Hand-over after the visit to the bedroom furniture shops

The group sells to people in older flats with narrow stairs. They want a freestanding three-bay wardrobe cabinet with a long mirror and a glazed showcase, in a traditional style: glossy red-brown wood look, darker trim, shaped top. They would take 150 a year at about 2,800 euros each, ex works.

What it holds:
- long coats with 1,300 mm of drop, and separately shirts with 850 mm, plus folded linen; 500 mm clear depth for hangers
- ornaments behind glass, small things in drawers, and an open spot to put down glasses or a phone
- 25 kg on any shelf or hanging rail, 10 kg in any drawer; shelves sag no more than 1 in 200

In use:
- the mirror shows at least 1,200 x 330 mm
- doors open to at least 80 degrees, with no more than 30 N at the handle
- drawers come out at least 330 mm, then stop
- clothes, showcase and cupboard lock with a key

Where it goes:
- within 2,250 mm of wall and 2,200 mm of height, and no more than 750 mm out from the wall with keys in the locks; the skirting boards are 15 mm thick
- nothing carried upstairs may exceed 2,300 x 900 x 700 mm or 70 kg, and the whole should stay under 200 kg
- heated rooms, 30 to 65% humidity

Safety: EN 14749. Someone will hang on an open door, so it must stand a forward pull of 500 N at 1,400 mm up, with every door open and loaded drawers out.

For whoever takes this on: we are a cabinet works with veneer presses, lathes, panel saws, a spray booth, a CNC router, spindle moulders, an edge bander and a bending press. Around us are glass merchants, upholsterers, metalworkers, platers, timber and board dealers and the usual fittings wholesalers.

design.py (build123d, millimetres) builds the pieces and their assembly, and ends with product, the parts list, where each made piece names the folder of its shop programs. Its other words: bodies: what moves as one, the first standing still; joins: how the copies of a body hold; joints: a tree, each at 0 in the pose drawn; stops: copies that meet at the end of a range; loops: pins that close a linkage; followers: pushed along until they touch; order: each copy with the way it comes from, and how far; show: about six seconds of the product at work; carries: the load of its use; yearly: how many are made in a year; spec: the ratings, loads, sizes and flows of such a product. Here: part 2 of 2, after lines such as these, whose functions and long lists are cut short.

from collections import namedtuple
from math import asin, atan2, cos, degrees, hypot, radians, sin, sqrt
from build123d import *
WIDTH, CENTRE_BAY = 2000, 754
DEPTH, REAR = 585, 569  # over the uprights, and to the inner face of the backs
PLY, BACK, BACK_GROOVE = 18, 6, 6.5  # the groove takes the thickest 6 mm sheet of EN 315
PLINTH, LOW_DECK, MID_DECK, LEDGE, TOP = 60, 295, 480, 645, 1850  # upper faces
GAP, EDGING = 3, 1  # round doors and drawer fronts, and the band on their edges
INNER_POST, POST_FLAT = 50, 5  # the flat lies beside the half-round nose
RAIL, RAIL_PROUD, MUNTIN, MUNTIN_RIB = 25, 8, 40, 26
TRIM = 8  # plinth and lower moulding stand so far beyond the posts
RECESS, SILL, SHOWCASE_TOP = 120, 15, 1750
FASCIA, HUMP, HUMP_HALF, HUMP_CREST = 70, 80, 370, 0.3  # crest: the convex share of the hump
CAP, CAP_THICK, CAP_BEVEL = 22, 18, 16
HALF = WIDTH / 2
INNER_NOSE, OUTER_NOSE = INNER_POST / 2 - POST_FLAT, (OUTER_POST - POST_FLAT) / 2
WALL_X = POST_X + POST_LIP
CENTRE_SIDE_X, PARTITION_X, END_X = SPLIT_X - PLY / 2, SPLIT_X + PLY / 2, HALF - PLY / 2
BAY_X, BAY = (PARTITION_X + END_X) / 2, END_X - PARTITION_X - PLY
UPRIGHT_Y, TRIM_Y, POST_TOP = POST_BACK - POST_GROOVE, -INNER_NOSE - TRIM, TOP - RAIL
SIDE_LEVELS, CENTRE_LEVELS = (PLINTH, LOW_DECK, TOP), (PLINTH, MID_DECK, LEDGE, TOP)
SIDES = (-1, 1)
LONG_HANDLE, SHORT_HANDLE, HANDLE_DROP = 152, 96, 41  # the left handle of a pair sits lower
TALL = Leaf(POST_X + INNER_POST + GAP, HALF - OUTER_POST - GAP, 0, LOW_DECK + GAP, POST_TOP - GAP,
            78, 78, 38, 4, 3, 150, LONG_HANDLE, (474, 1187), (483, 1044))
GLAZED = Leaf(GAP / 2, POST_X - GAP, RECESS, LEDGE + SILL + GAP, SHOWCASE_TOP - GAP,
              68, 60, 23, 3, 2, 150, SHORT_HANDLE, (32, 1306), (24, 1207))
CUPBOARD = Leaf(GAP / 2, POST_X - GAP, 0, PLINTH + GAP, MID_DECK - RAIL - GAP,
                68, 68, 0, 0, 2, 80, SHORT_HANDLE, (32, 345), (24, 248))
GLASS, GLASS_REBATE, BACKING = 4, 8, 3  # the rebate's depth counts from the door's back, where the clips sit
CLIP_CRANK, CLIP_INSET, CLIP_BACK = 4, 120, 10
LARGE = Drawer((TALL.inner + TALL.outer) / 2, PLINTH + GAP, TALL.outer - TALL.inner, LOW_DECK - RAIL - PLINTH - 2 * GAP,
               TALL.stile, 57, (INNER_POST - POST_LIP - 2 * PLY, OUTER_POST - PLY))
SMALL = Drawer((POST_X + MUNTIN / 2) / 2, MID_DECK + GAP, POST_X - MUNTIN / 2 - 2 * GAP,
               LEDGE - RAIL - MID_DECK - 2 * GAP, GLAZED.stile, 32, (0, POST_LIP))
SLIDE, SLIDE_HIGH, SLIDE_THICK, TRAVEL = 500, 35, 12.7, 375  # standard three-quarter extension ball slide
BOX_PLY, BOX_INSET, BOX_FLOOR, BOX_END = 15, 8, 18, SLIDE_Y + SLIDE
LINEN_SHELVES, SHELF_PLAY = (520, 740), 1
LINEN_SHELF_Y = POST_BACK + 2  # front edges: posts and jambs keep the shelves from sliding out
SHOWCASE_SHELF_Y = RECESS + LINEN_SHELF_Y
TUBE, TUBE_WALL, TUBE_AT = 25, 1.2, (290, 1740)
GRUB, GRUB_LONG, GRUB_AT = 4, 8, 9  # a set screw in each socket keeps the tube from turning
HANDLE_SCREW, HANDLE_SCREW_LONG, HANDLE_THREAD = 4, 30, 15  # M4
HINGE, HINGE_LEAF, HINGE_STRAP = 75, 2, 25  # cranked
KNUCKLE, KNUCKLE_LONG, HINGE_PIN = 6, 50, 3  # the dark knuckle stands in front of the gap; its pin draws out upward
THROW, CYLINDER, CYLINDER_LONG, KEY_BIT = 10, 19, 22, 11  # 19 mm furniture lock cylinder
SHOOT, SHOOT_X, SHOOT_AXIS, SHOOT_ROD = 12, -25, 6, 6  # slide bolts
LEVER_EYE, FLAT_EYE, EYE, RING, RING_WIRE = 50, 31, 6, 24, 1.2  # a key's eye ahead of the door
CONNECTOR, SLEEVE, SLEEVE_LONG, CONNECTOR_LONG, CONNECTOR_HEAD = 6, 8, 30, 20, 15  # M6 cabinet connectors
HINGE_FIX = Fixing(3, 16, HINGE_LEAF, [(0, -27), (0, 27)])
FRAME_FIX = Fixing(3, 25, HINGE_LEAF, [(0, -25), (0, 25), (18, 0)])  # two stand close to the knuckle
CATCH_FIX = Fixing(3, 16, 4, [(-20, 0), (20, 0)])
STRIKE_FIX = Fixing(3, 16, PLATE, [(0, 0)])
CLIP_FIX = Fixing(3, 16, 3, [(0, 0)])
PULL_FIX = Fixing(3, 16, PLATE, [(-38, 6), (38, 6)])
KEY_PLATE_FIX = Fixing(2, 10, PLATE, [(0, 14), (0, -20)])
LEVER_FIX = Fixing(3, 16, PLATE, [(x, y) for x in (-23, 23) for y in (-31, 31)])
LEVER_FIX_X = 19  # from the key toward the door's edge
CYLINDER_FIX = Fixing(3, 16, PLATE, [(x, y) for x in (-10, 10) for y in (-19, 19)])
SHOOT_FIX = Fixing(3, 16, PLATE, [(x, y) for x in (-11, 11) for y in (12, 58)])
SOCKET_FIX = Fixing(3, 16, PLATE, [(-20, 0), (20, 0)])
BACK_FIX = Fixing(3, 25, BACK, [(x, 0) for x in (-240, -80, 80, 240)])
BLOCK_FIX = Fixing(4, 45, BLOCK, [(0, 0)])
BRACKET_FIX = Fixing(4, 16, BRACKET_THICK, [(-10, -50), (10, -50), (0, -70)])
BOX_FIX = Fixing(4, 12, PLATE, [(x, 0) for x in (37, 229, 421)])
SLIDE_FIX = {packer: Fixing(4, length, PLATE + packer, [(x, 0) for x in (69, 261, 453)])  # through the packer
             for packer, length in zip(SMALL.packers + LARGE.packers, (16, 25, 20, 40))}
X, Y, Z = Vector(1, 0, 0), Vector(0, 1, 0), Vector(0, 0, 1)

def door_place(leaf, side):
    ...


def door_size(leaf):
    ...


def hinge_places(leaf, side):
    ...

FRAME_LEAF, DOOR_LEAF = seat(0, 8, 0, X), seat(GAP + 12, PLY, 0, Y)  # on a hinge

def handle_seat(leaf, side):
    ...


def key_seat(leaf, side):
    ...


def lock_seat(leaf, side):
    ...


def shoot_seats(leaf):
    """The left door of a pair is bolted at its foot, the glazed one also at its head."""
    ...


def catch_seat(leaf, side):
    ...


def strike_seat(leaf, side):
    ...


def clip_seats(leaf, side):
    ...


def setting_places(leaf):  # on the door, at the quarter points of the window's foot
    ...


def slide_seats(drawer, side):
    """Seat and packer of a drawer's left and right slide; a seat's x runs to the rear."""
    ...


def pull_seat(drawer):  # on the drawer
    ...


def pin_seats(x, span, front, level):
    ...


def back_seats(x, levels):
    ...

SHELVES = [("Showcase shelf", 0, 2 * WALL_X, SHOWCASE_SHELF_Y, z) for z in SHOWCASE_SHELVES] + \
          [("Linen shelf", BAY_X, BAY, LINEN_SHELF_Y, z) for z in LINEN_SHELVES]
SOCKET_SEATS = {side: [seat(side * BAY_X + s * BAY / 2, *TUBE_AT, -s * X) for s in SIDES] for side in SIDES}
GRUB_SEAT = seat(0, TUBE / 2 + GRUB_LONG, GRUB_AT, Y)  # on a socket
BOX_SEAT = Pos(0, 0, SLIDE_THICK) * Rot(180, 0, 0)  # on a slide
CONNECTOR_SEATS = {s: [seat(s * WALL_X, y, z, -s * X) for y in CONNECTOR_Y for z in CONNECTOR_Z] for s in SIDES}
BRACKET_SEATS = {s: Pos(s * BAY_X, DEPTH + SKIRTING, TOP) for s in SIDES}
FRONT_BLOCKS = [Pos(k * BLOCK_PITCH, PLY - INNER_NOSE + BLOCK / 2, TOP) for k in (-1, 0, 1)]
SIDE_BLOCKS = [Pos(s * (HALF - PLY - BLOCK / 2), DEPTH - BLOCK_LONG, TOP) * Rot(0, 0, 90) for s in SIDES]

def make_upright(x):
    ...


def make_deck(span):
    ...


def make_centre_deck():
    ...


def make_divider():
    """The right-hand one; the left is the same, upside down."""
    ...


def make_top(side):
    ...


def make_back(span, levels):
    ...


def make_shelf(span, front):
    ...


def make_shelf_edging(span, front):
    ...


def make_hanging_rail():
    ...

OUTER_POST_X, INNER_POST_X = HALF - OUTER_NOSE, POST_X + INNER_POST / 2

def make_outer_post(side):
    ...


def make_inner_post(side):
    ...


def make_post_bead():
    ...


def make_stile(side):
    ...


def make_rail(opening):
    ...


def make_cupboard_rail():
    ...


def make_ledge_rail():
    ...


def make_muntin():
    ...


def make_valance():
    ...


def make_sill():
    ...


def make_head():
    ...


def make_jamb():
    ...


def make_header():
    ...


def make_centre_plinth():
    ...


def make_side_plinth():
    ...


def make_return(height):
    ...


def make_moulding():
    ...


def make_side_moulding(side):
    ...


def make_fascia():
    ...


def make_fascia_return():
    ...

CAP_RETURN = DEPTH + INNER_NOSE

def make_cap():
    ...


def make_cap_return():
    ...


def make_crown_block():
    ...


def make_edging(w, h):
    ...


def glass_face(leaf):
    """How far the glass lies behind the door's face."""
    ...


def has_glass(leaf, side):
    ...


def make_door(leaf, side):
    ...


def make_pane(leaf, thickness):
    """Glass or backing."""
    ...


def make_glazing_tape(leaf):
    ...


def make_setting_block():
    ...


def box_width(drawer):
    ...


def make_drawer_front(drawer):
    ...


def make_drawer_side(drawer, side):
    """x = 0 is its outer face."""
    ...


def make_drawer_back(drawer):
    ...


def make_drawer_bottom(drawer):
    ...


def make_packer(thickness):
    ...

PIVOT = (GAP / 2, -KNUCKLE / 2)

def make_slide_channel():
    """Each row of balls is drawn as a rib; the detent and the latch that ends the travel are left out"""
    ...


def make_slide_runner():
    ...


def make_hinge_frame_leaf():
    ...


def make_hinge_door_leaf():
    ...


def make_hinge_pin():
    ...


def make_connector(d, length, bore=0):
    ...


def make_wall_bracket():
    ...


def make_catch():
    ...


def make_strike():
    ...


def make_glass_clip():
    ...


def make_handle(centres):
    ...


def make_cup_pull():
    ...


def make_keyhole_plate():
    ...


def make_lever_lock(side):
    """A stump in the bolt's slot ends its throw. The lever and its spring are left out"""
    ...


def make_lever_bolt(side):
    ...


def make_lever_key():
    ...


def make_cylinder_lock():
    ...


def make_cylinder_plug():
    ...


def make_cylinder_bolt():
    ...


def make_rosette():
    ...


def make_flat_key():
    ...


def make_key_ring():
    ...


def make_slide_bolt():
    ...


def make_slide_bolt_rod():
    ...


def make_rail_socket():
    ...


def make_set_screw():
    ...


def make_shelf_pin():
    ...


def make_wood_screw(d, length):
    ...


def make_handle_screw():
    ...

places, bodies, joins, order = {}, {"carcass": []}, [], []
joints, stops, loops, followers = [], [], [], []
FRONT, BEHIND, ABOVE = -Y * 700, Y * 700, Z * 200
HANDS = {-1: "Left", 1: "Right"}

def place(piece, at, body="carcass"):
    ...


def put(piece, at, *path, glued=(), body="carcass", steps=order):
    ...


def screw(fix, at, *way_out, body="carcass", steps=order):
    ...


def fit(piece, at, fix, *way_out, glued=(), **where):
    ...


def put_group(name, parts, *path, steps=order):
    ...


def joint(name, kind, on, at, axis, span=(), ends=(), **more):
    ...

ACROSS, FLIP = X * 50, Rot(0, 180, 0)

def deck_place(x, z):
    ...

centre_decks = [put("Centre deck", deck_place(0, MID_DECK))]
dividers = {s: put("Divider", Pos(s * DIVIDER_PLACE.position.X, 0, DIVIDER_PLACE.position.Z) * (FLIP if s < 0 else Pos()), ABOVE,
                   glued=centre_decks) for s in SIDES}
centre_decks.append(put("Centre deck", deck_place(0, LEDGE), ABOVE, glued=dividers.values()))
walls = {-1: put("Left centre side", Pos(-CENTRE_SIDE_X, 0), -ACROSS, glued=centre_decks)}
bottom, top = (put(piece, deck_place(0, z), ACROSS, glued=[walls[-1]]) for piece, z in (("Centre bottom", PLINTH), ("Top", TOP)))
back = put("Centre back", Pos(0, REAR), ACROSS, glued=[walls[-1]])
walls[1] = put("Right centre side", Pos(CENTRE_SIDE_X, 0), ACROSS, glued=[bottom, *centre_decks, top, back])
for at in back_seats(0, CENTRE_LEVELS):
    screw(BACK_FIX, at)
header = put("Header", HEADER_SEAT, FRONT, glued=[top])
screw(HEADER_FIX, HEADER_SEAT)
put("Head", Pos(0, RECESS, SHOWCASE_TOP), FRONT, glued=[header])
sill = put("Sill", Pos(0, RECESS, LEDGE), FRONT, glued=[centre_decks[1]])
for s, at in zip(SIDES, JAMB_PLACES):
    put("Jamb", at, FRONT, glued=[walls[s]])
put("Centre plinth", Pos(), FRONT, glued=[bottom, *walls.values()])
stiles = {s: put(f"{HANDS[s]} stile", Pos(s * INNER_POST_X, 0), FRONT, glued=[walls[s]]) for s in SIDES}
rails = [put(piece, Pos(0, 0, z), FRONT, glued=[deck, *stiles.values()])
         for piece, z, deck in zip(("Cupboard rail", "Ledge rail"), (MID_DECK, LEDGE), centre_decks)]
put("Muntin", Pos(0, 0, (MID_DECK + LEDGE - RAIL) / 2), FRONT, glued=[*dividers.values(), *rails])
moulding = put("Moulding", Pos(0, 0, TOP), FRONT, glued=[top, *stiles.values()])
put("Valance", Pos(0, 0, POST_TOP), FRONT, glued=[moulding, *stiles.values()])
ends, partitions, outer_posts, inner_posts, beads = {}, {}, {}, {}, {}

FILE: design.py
for s in SIDES:
    hand, case, rail = HANDS[s], [], []
    partitions[s] = put(f"{hand} partition", Pos(s * PARTITION_X, 0), steps=case)
    decks = [put(piece, deck_place(s * BAY_X, z), s * ACROSS, glued=[partitions[s]], steps=case)
             for piece, z in zip(("Side deck", "Side deck", f"{hand} top"), SIDE_LEVELS)]
    back = put("Side back", Pos(s * BAY_X, REAR), s * ACROSS, glued=[partitions[s]], steps=case)
    ends[s] = put(f"{hand} end", Pos(s * END_X, 0), s * ACROSS, glued=[*decks, back], steps=case)
    for at in back_seats(s * BAY_X, SIDE_LEVELS):
        screw(BACK_FIX, at, steps=case)
    put("Hanging rail", Pos(s * BAY_X, *TUBE_AT), steps=rail)
    for at in SOCKET_SEATS[s]:
        put("Rail socket", at, Plane(at).z_dir * -40, steps=rail)
        put("Set screw", at * GRUB_SEAT, Z * 30, steps=rail)
    put_group(f"{hand} hanging rail", rail, FRONT, steps=case)
    for at in SOCKET_SEATS[s]:
        screw(SOCKET_FIX, at, -Z * 60, FRONT, steps=case)
    uprights = [ends[s], partitions[s]]
    plinth = put("Side plinth", Pos(0, 0, PLINTH / 2) * Rot(0, 180 * (s < 0), 0), FRONT, glued=[decks[0], *uprights], steps=case)
    put("Plinth return", Pos(s * (HALF + TRIM / 2), 0), s * ACROSS, glued=[ends[s], plinth], steps=case)
    outer_posts[s] = put(f"{hand} outer post", Pos(s * OUTER_POST_X, 0), FRONT, glued=[ends[s]], steps=case)
    inner_posts[s] = put(f"{hand} inner post", Pos(s * INNER_POST_X, 0), FRONT, glued=[partitions[s]], steps=case)
    beads[s] = put("Post bead", Pos(s * INNER_POST_X, 0), FRONT, glued=[inner_posts[s]], steps=case)
    put("Side rail", Pos(s * LARGE.x, 0, LOW_DECK), FRONT, glued=[decks[1], outer_posts[s], inner_posts[s]], steps=case)
    moulding = put(f"{hand} moulding", Pos(0, 0, TOP), FRONT, glued=[decks[2], *uprights], steps=case)
    put("Moulding return", Pos(s * (HALF + TRIM / 2), 0, POST_TOP), s * ACROSS, glued=[ends[s], moulding], steps=case)
    put_group(f"{hand} case", case, s * X * 100)
    for piece, turn, way in (("Connector sleeve", Pos(), -s), ("Connector screw", Pos(0, 0, -2 * PLY) * FLIP, s)):
        order.append({"put": [place(piece, at * turn) for at in CONNECTOR_SEATS[s]], "path": [way * ACROSS, FRONT]})
    fit("Wall bracket", BRACKET_SEATS[s], BRACKET_FIX)

# Shelves go in on a slant, past the posts
SHELF_SLANT, SHELF_WAY = {"Showcase shelf": 20, "Linen shelf": 27}, (X * 20, -Z * 90, FRONT)
for piece, x, span, front, z in SHELVES:
    pins, parts = [], []
    for at in pin_seats(x, span, front, z):
        pins.append(put("Shelf pin", at, Plane(at).z_dir * 40, FRONT))
        wall = (ends if at.position.X > x else partitions)[1] if x else walls[1 if at.position.X > 0 else -1]
        joins.append([pins[-1], wall, "press"])  # pushed in by thumb, and pulled out to move the shelf
    shelf = put(piece, Pos(x, 0, z), steps=parts)
    put(f"{piece} edging", Pos(x, 0, z), -Y * 50, glued=[shelf], steps=parts)
    put_group(shelf.lower(), parts, *SHELF_WAY)
    order[-1]["turn"] = {"at": (x - span / 2 + SHELF_PLAY, 0, z), "axis": -Y, "angle": SHELF_SLANT[piece]}
    joins.extend([shelf, pin, "rests"] for pin in pins)


def swing(leaf):
    """The angle at which the door's face meets the post."""
    x, y = PIVOT[0], -PIVOT[1]
    if leaf == GLAZED:
        return round(90 + degrees(atan2(x + y, RECESS - y)), 1)
    nose = OUTER_NOSE if leaf == TALL else INNER_NOSE
    x += POST_FLAT + nose
    return round(180 - degrees(asin((nose - y) / hypot(x, y)) - atan2(y, x)), 1)


def put_keys(piece, at, eye, twist, body):
    """The key in the lock, and the spare key on its ring."""
    key = put(piece, at, -Y * 80, body=body)
    slack = (EYE - RING_WIRE) / 2 - (0.6 if twist else 0.1)
    hang = at * Pos(0, -slack - RING / 2, eye)
    ring = place("Key ring", hang * Rot(0, twist / 2, 0), body)
    spare = put(piece, hang * Pos(0, -slack - RING / 2) * Rot(0, twist, 0) * Rot(-90, 0, 0) * Pos(0, 0, -eye), FRONT, body=body)
    order.append({"put": [ring], "in_place": "opened"})
    joins.extend([[ring, key, "linked"], [spare, ring, "linked"]])
    return key


def hang_door(piece, kind, leaf, side):
    body, steps = piece.lower(), []
    on_door = {"body": body, "steps": steps}
    origin = door_place(leaf, side)
    catch = fit("Magnetic catch", catch_seat(leaf, side), CATCH_FIX, FRONT)
    door = put(piece, origin, **on_door)
    steps.append({"put": [place(f"{kind} door edging", origin, body)], "in_place": "wound"})
    joins.append([*steps[-1]["put"], door, "glue"])
    for at in hinge_places(leaf, side):
        put("Hinge frame leaf", at, -side * X * 40, FRONT)
        screw(FRAME_FIX, at * FRAME_LEAF, FRONT)
        put("Hinge door leaf", at, side * X * 40, **on_door)
        screw(HINGE_FIX, at * DOOR_LEAF, **on_door)
    if has_glass(leaf, side):
        name, at = "Mirror" if leaf == TALL else "Pane", origin * Pos(0, glass_face(leaf))
        tape = put(f"{name} tape", at, Y * 50, glued=[door], **on_door)
        for foot in setting_places(leaf):
            put("Setting block", origin * foot, Y * 50, glued=[door], **on_door)
        glass = put(name, at, Y * 50, glued=[tape], **on_door)
        if leaf == TALL:
            put("Mirror backing", at * Pos(0, GLASS), Y * 50, glued=[glass], **on_door)
        for at in clip_seats(leaf, side):
            fit("Glass clip", at, CLIP_FIX, **on_door)
    at = handle_seat(leaf, side)
    put("Long handle" if leaf == TALL else "Short handle", at, -Y * 50, **on_door)
    steps.append({"put": [place("Handle screw", at * Pos(0, s * leaf.handle / 2, -PLY) * FLIP, body) for s in SIDES], "path": [Y * 60]})
    strike = fit("Strike", strike_seat(leaf, side), STRIKE_FIX, **on_door)
    shut, wide = {TALL: ([door, inner_posts[side]], outer_posts), GLAZED: ([door, sill], stiles), CUPBOARD: ([strike, catch], beads)}[leaf]
    pivots = [Pos((at * Pos(PIVOT)).position) for at in hinge_places(leaf, side)]
    # The door swings freely by hand; when it is shut, the catch's magnet holds the strike
    joint(body, "hinge", "carcass", pivots[0].position, side * Z, [0, swing(leaf)], [shut, [door, wide[side]]], holds_by="hand")

    at, bolt_body, key_body = lock_seat(leaf, side), body + " bolt", body + " key"
    if leaf == TALL:
        case, bolt = place(f"{HANDS[side]} lock case", at, body), place(f"{HANDS[side]} lock bolt", at, bolt_body)
        steps.append({"put": [case, bolt], "path": [Y * 50]})
        screw(LEVER_FIX, at * Pos(side * LEVER_FIX_X, 0), **on_door)
        fit("Keyhole plate", key_seat(leaf, side), KEY_PLATE_FIX, **on_door)
    elif side > 0:
        case, bolt = place("Cylinder lock", at, body), place("Cylinder bolt", at, bolt_body)
        plug = place("Cylinder plug", at, key_body)
        steps.append({"put": [case, bolt, plug], "path": [Y * 70]})
        screw(CYLINDER_FIX, at, **on_door)
        rosette = put("Rosette", key_seat(leaf, side), -Y * 50, **on_door)
        joins.append([rosette, case, "press"])  # sold with the lock; the ribs that grip are left out
    else:
        for name, at in shoot_seats(leaf).items():
            case, bolt = place("Slide bolt", at, body), place("Slide bolt rod", at, f"{body} {name}")
            steps.append({"put": [case, bolt], "path": [Y * 50]})
            screw(SHOOT_FIX, at, **on_door)
            joint(f"{body} {name}", "slide", body, at.position, -Plane(at).y_dir, [0, SHOOT], [[bolt, case]] * 2,
                  holds_by=[case, bolt])  # by a friction spring in the barrel, which is left out
    put_group(body, steps, -side * X * (GAP - 1), FRONT)  # past the knuckles
    order.append({"put": [place("Hinge pin", at) for at in pivots], "path": [Z * (KNUCKLE_LONG + 1), -side * X * 10, FRONT]})

    if leaf == TALL or side > 0:
        joint(bolt_body, "slide", body, at.position, -side * X, [0, THROW], [[bolt, case]] * 2 if leaf == TALL else [])
    if leaf == TALL:
        key = put_keys("Lever key", key_seat(leaf, side), LEVER_EYE, 90 * (side > 0), key_body)
        joint(key_body, "hinge", body, at.position, -side * Y, [0, 360])  # one turn, from keyhole to keyhole
        followers.append({"joint": bolt_body, "between": [bolt, key], "pushed": True})
    elif side > 0:
        put_keys("Flat key", key_seat(leaf, side), FLAT_EYE, 0, key_body)
        joint(key_body, "hinge", body, at.position, -Y, [0, 180], [[plug, bolt]] * 2)
        loops.append({"between": [bolt_body, key_body], "type": "slot", "along": Z, "axis": Y,
                      "at": (at * Pos(-THROW / 2, 0, 4)).position})

def put_drawer(size, drawer, side, uprights):
    body, steps = f"{HANDS[side]} {size} drawer".lower(), []
    in_drawer = {"body": body, "steps": steps}
    origin = Pos(side * drawer.x, 0, drawer.bottom)
    front = put(f"{size} drawer front", origin, **in_drawer)
    steps.append({"put": [place(f"{size} drawer edging", origin, body)], "in_place": "wound"})
    joins.append([*steps[-1]["put"], front, "glue"])
    sides = [put(f"{size} drawer {HANDS[s].lower()} side", origin * Pos(s * box_width(drawer) / 2, 0), Y * 50, glued=[front], **in_drawer)
             for s in SIDES]
    back = put(f"{size} drawer back", origin, ABOVE, glued=sides, **in_drawer)
    put(f"{size} drawer bottom", origin * Pos(0, 0, BOX_FLOOR), BEHIND, glued=[front, back, *sides], **in_drawer)
    fit("Cup pull", origin * pull_seat(drawer), PULL_FIX, **in_drawer)
    # A slide is taken apart at its release lever, each half is screwed on, and the drawer is pushed home
    for (at, packer), wall in zip(slide_seats(drawer, side), uprights[::side]):
        inward = Plane(at).z_dir * 45
        if packer:
            put(PACKERS[packer], at, inward, FRONT, glued=[wall])
        channel = put("Slide channel", at, inward, FRONT)
        screw(SLIDE_FIX[packer], at * Pos(0, 0, -packer), FRONT)
        runner = put("Slide runner", at, -inward, **in_drawer)
        screw(BOX_FIX, at * BOX_SEAT, **in_drawer)
    put_group(body, steps, FRONT)
    joint(body, "slide", "carcass", at.position, -Y, [0, TRAVEL], [[runner, channel]])


PACKERS = {LARGE.packers[0]: "Partition packer", LARGE.packers[1]: "End packer", SMALL.packers[1]: "Centre packer"}

for s in SIDES:
    put_drawer("Large", LARGE, s, (partitions[s], ends[s]))
    put_drawer("Small", SMALL, s, (dividers[s], walls[s]))
DOORS = [("Mirror door", "Tall", TALL, -1), ("Plain door", "Tall", TALL, 1),
         ("Left glazed door", "Glazed", GLAZED, -1), ("Right glazed door", "Glazed", GLAZED, 1),
         ("Left cupboard door", "Cupboard", CUPBOARD, -1), ("Right cupboard door", "Cupboard", CUPBOARD, 1)]
for door in DOORS:
    hang_door(*door)

# The crown is glued up aside and screwed on
crown = []
fascia = put("Fascia", Pos(0, -INNER_NOSE, TOP), steps=crown)
cap = put("Cap", Pos(0, -INNER_NOSE, TOP), -Y * 50, glued=[fascia], steps=crown)
for s, at in zip(SIDES, SIDE_BLOCKS):
    fascia_return = put("Fascia return", Pos(s * END_X, 0, TOP), s * ACROSS, glued=[fascia], steps=crown)
    put("Cap return", Pos(s * HALF, DEPTH - CAP_RETURN / 2, TOP + FASCIA - CAP) * Rot(0, 0, 180 * (s < 0)), s * ACROSS,
        glued=[fascia_return, cap], steps=crown)
    put("Crown block", at, ABOVE, glued=[fascia_return], steps=crown)
for at in FRONT_BLOCKS:
    put("Crown block", at, ABOVE, glued=[fascia], steps=crown)
put_group("crown", crown, ABOVE)
for at in FRONT_BLOCKS + SIDE_BLOCKS:
    screw(BLOCK_FIX, at, ABOVE)


def copies(piece, shape):
    return [at * shape for at in places[piece]]


if __name__ == "__main__":
    assembly = Compound(children=[
        *copies("Left end", make_upright(-END_X)),  # Left end
        *copies("Left partition", make_upright(-PARTITION_X)),  # Left partition
        *copies("Left centre side", make_upright(-CENTRE_SIDE_X)),  # Left centre side
        *copies("Right centre side", make_upright(CENTRE_SIDE_X)),  # Right centre side
        *copies("Right partition", make_upright(PARTITION_X)),  # Right partition
        *copies("Right end", make_upright(END_X)),  # Right end
        *copies("Side deck", make_deck(BAY)),  # Side deck
        *copies("Centre bottom", make_deck(2 * WALL_X)),  # Centre bottom
        *copies("Centre deck", make_centre_deck()),  # Centre deck
        *copies("Divider", make_divider()),  # Divider
        *copies("Top", make_top(0)),  # Top
        *copies("Left top", make_top(-1)),  # Left top
        *copies("Right top", make_top(1)),  # Right top
        *copies("Side back", make_back(BAY, SIDE_LEVELS)),  # Side back
        *copies("Centre back", make_back(2 * WALL_X, CENTRE_LEVELS)),  # Centre back
        *copies("Showcase shelf", make_shelf(2 * WALL_X, SHOWCASE_SHELF_Y)),  # Showcase shelf
        *copies("Linen shelf", make_shelf(BAY, LINEN_SHELF_Y)),  # Linen shelf
        *copies("Hanging rail", make_hanging_rail()),  # Hanging rail
        *copies("Left outer post", make_outer_post(-1)),  # Left outer post
        *copies("Right outer post", make_outer_post(1)),  # Right outer post
        *copies("Left inner post", make_inner_post(-1)),  # Left inner post
        *copies("Right inner post", make_inner_post(1)),  # Right inner post
        *copies("Post bead", make_post_bead()),  # Post bead
        *copies("Left stile", make_stile(-1)),  # Left stile
        *copies("Right stile", make_stile(1)),  # Right stile
        *copies("Side rail", make_rail(LARGE.w + 2 * GAP)),  # Side rail
        *copies("Cupboard rail", make_cupboard_rail()),  # Cupboard rail
        *copies("Ledge rail", make_ledge_rail()),  # Ledge rail
        *copies("Muntin", make_muntin()),  # Muntin
        *copies("Valance", make_valance()),  # Valance
        *copies("Sill", make_sill()),  # Sill
        *copies("Head", make_head()),  # Head
        *copies("Jamb", make_jamb()),  # Jamb
        *copies("Header", make_header()),  # Header
        *copies("Centre plinth", make_centre_plinth()),  # Centre plinth
        *copies("Side plinth", make_side_plinth()),  # Side plinth
        *copies("Plinth return", make_return(PLINTH)),  # Plinth return
        *copies("Moulding", make_moulding()),  # Moulding
        *copies("Left moulding", make_side_moulding(-1)),  # Left moulding
        *copies("Right moulding", make_side_moulding(1)),  # Right moulding
        *copies("Moulding return", make_return(RAIL)),  # Moulding return
        *copies("Fascia", make_fascia()),  # Fascia
        *copies("Fascia return", make_fascia_return()),  # Fascia return
        *copies("Cap", make_cap()),  # Cap
        *copies("Cap return", make_cap_return()),  # Cap return
        *copies("Crown block", make_crown_block()),  # Crown block
        *copies("Mirror door", make_door(TALL, -1)),  # Mirror door
        *copies("Plain door", make_door(TALL, 1)),  # Plain door
        *copies("Left glazed door", make_door(GLAZED, -1)),  # Left glazed door
        *copies("Right glazed door", make_door(GLAZED, 1)),  # Right glazed door
        *copies("Left cupboard door", make_door(CUPBOARD, -1)),  # Left cupboard door
        *copies("Right cupboard door", make_door(CUPBOARD, 1)),  # Right cupboard door
        *copies("Mirror backing", make_pane(TALL, BACKING)),  # Mirror backing
        *copies("Large drawer front", make_drawer_front(LARGE)),  # Large drawer front
        *copies("Large drawer left side", make_drawer_side(LARGE, -1)),  # Large drawer left side
        *copies("Large drawer right side", make_drawer_side(LARGE, 1)),  # Large drawer right side
        *copies("Large drawer back", make_drawer_back(LARGE)),  # Large drawer back
        *copies("Large drawer bottom", make_drawer_bottom(LARGE)),  # Large drawer bottom
        *copies("Small drawer front", make_drawer_front(SMALL)),  # Small drawer front
        *copies("Small drawer left side", make_drawer_side(SMALL, -1)),  # Small drawer left side
        *copies("Small drawer right side", make_drawer_side(SMALL, 1)),  # Small drawer right side
        *copies("Small drawer back", make_drawer_back(SMALL)),  # Small drawer back
        *copies("Small drawer bottom", make_drawer_bottom(SMALL)),  # Small drawer bottom
        *copies("Partition packer", make_packer(LARGE.packers[0])),  # Partition packer
        *copies("End packer", make_packer(LARGE.packers[1])),  # End packer
        *copies("Centre packer", make_packer(SMALL.packers[1])),  # Centre packer
        *copies("Slide channel", make_slide_channel()),  # Slide channel
        *copies("Slide runner", make_slide_runner()),  # Slide runner
        *copies("Tall door edging", make_edging(*door_size(TALL))),  # Tall door edging
        *copies("Glazed door edging", make_edging(*door_size(GLAZED))),  # Glazed door edging
        *copies("Cupboard door edging", make_edging(*door_size(CUPBOARD))),  # Cupboard door edging
        *copies("Large drawer edging", make_edging(LARGE.w, LARGE.h)),  # Large drawer edging
        *copies("Small drawer edging", make_edging(SMALL.w, SMALL.h)),  # Small drawer edging
        *copies("Showcase shelf edging", make_shelf_edging(2 * WALL_X, SHOWCASE_SHELF_Y)),  # Showcase shelf edging
        *copies("Linen shelf edging", make_shelf_edging(BAY, LINEN_SHELF_Y)),  # Linen shelf edging
        *copies("Mirror", make_pane(TALL, GLASS)),  # Mirror
        *copies("Pane", make_pane(GLAZED, GLASS)),  # Pane
        *copies("Mirror tape", make_glazing_tape(TALL)),  # Mirror tape
        *copies("Pane tape", make_glazing_tape(GLAZED)),  # Pane tape
        *copies("Setting block", make_setting_block()),  # Setting block
        *copies("Glass clip", make_glass_clip()),  # Glass clip
        *copies("Hinge frame leaf", make_hinge_frame_leaf()),  # Hinge frame leaf
        *copies("Hinge door leaf", make_hinge_door_leaf()),  # Hinge door leaf
        *copies("Hinge pin", make_hinge_pin()),  # Hinge pin
        *copies("Magnetic catch", make_catch()),  # Magnetic catch
        *copies("Strike", make_strike()),  # Strike
        *copies("Long handle", make_handle(LONG_HANDLE)),  # Long handle
        *copies("Short handle", make_handle(SHORT_HANDLE)),  # Short handle
        *copies("Cup pull", make_cup_pull()),  # Cup pull
        *copies("Keyhole plate", make_keyhole_plate()),  # Keyhole plate
        *copies("Left lock case", make_lever_lock(-1)),  # Left lock case
        *copies("Left lock bolt", make_lever_bolt(-1)),  # Left lock bolt
        *copies("Right lock case", make_lever_lock(1)),  # Right lock case
        *copies("Right lock bolt", make_lever_bolt(1)),  # Right lock bolt
        *copies("Lever key", make_lever_key()),  # Lever key
        *copies("Cylinder lock", make_cylinder_lock()),  # Cylinder lock
        *copies("Cylinder plug", make_cylinder_plug()),  # Cylinder plug
        *copies("Cylinder bolt", make_cylinder_bolt()),  # Cylinder bolt
        *copies("Rosette", make_rosette()),  # Rosette
        *copies("Flat key", make_flat_key()),  # Flat key
        *copies("Key ring", make_key_ring()),  # Key ring
        *copies("Slide bolt", make_slide_bolt()),  # Slide bolt
        *copies("Slide bolt rod", make_slide_bolt_rod()),  # Slide bolt rod
        *copies("Rail socket", make_rail_socket()),  # Rail socket
        *copies("Set screw", make_set_screw()),  # Set screw
        *copies("Shelf pin", make_shelf_pin()),  # Shelf pin
        *copies("Connector sleeve", make_connector(SLEEVE, SLEEVE_LONG, CONNECTOR)),  # Connector sleeve
        *copies("Connector screw", make_connector(CONNECTOR, CONNECTOR_LONG)),  # Connector screw
        *copies("Wall bracket", make_wall_bracket()),  # Wall bracket
        *copies("Handle screw", make_handle_screw()),  # Handle screw
        *copies("Screw 2x10", make_wood_screw(2, 10)),  # Screw 2x10
        *copies("Screw 3x16", make_wood_screw(3, 16)),  # Screw 3x16
        *copies("Screw 3x25", make_wood_screw(3, 25)),  # Screw 3x25
        *copies("Screw 4x12", make_wood_screw(4, 12)),  # Screw 4x12
        *copies("Screw 4x16", make_wood_screw(4, 16)),  # Screw 4x16
        *copies("Screw 4x20", make_wood_screw(4, 20)),  # Screw 4x20
        *copies("Screw 4x25", make_wood_screw(4, 25)),  # Screw 4x25
        *copies("Screw 4x40", make_wood_screw(4, 40)),  # Screw 4x40
        *copies("Screw 4x45", make_wood_screw(4, 45)),  # Screw 4x45
    ])


def made(material, finish, *names):
    return {n: {"folder": n.lower().replace(" ", "_"), "material": material, "finish": finish} for n in names}


def bought(title, material, finish, *names, **more):
    return {n: {"bought": title, "material": material, "finish": finish, **more} for n in names}


def handle_threads(centres):
    return [{"male": False, "d": HANDLE_SCREW, "pitch": 0.7, "from": [0, y, 0], "to": [0, y, HANDLE_THREAD]}
            for y in (-centres / 2, centres / 2)]


DRAWER_BODIES = [name for name in bodies if name.endswith("drawer")]
product = {
    "name": "Three-bay wardrobe with mirror and showcase",
    "yearly": 150,
    "pieces": {
        **made("plywood", "#78340f cherry varnish", "Left end", "Left partition", "Left centre side", "Right centre side", "Right partition",
               "Right end", "Side deck", "Centre bottom", "Centre deck", "Divider", "Top", "Left top", "Right top", "Side back",
               "Centre back", "Showcase shelf", "Linen shelf", "Header", "Fascia", "Fascia return", "Large drawer front",
               "Small drawer front", *[door[0] for door in DOORS]),
        **made("plywood", "plywood", "Mirror backing", *[f"{size} drawer {part}" for size in ("Large", "Small")
                                                         for part in ("left side", "right side", "back", "bottom")]),
        **made("mahogany", "#4b190c paint", "Left outer post", "Right outer post", "Left inner post", "Right inner post", "Side rail",
               "Cupboard rail", "Ledge rail", "Muntin", "Valance", "Sill", "Head", "Jamb", "Centre plinth", "Side plinth",
               "Plinth return", "Moulding", "Moulding return", "Cap", "Cap return", "Post bead", "Left stile", "Right stile",
               "Left moulding", "Right moulding"),
        **made("beech", "beech", *PACKERS.values(), "Crown block"),
        **made("mild steel S235", "chrome", "Hanging rail"),
        **bought("mirror glass 4 mm with safety film, cut to shape", "glass", "mirror", "Mirror"),
        **bought("smoked toughened glass 4 mm, cut to shape", "glass", "#6d514b glass", "Pane"),
        **bought("double-sided foam glazing tape 2 x 6", "foam", "black foam", "Mirror tape", "Pane tape"),
        **bought("self-adhesive glazing setting block 50 x 6 x 2", "PVC", "black plastic", "Setting block"),
        **bought(f"woodgrain edge band {EDGING} mm, from the roll", "ABS", "#78340f plastic",
                 *[name for name in places if name.endswith("edging")], flexible=True),
        **bought(f"ball-bearing drawer slide {SLIDE} mm, 3/4 extension, 35 kg, with hold-in detent, out-stop and release lever",
                 "steel", "zinc steel", "Slide channel", "Slide runner"),
        **bought(f"cabinet connector sleeve M{CONNECTOR} x {SLEEVE_LONG}", "steel", "nickel", "Connector sleeve", threads=[
            {"male": False, "d": CONNECTOR, "pitch": 1, "from": -Z * SLEEVE_LONG, "to": Z * (CONNECTOR_LONG - SLEEVE_LONG)}]),
        **bought(f"cabinet connector screw M{CONNECTOR} x {CONNECTOR_LONG}", "steel", "nickel", "Connector screw", threads=[
            {"male": True, "d": CONNECTOR, "pitch": 1, "from": [0, 0, 0], "to": -Z * CONNECTOR_LONG}]),
        **bought("anti-tip angle bracket 80 x 80 x 40", "steel", "zinc steel", "Wall bracket"),
        **bought(f"cranked glass clip {CLIP_CRANK} mm", "PA6", "brown plastic", "Glass clip"),
        **bought(f"cranked loose-pin hinge {HINGE} mm, bronzed", "steel", "#3a2016 paint", "Hinge frame leaf", "Hinge door leaf", "Hinge pin"),
        **bought("magnetic catch 25 N", "ABS", "brown plastic", "Magnetic catch"),
        **bought("strike plate 16 mm", "steel", "zinc steel", "Strike"),
        **bought("bar handle, 152 mm centres", "zinc", "chrome", "Long handle", threads=handle_threads(LONG_HANDLE)),
        **bought("bar handle, 96 mm centres", "zinc", "chrome", "Short handle", threads=handle_threads(SHORT_HANDLE)),
        **bought("cup pull, 76 mm centres", "zinc", "chrome", "Cup pull"),
        **bought("keyhole plate", "zinc", "chrome", "Keyhole plate"),
        **bought("wardrobe lever lock with two keys", "steel", "chrome", "Left lock case", "Left lock bolt", "Right lock case",
                 "Right lock bolt", "Lever key"),
        **bought("cupboard cylinder lock 19 x 22 with two keys", "zinc", "chrome", "Cylinder lock", "Cylinder plug", "Cylinder bolt",
                 "Rosette"),
        **bought("cupboard cylinder lock 19 x 22 with two keys", "brass", "nickel", "Flat key"),
        **bought("key ring 25 mm", "steel", "chrome", "Key ring"),
        **bought("slide bolt 70 mm with friction spring", "steel", "zinc steel", "Slide bolt", "Slide bolt rod"),
        **bought("rail socket for 25 mm tube", "zinc", "chrome", "Rail socket", threads=[
            {"male": False, "d": GRUB, "pitch": 0.7, "from": GRUB_SEAT.position, "to": GRUB_SEAT.position - Y * GRUB_LONG}]),
        "Set screw": {"bought": f"ISO4026 M{GRUB}x{GRUB_LONG}"},
        **bought("knurled spoon shelf pin 5 mm", "steel", "nickel", "Shelf pin"),
        "Handle screw": {"bought": f"ISO7045 M{HANDLE_SCREW}x{HANDLE_SCREW_LONG}"},
        **{name: {"bought": name.replace("Screw", "WOOD")} for name in places if name.startswith("Screw")},
    },
    "bodies": bodies, "joins": joins, "joints": joints, "stops": stops, "loops": loops, "followers": followers, "order": order,
    "carries": [{"on": [name], "newtons": 250} for name in ("Showcase shelf-2", "Linen shelf-1", "Hanging rail-1")]
    + [{"on": ["Large drawer bottom-1"], "newtons": 100}],
    "spec": {"size": [WIDTH + 2 * CAP_THICK, None, TOP + FASCIA + HUMP],
             "work": [{"drive": f"{door} key", "by": "finger", "out": f"{door} bolt", "travel": THROW, "newtons": 10}
                      for door in ("plain door", "right glazed door")]},
    "show": [
        {"move": {"mirror door": 100, "plain door": 100, "left glazed door": 85, "right glazed door": 85}, "seconds": 1.5},
        {"move": {"left cupboard door": 90, "right cupboard door": 90, **dict.fromkeys(DRAWER_BODIES, 300)}, "seconds": 1.5},
        {"move": dict.fromkeys([door[0].lower() for door in DOORS] + DRAWER_BODIES, 0), "seconds": 2},
        {"move": {"mirror door key": 360, "plain door key": 360}, "seconds": 1},
    ],
}
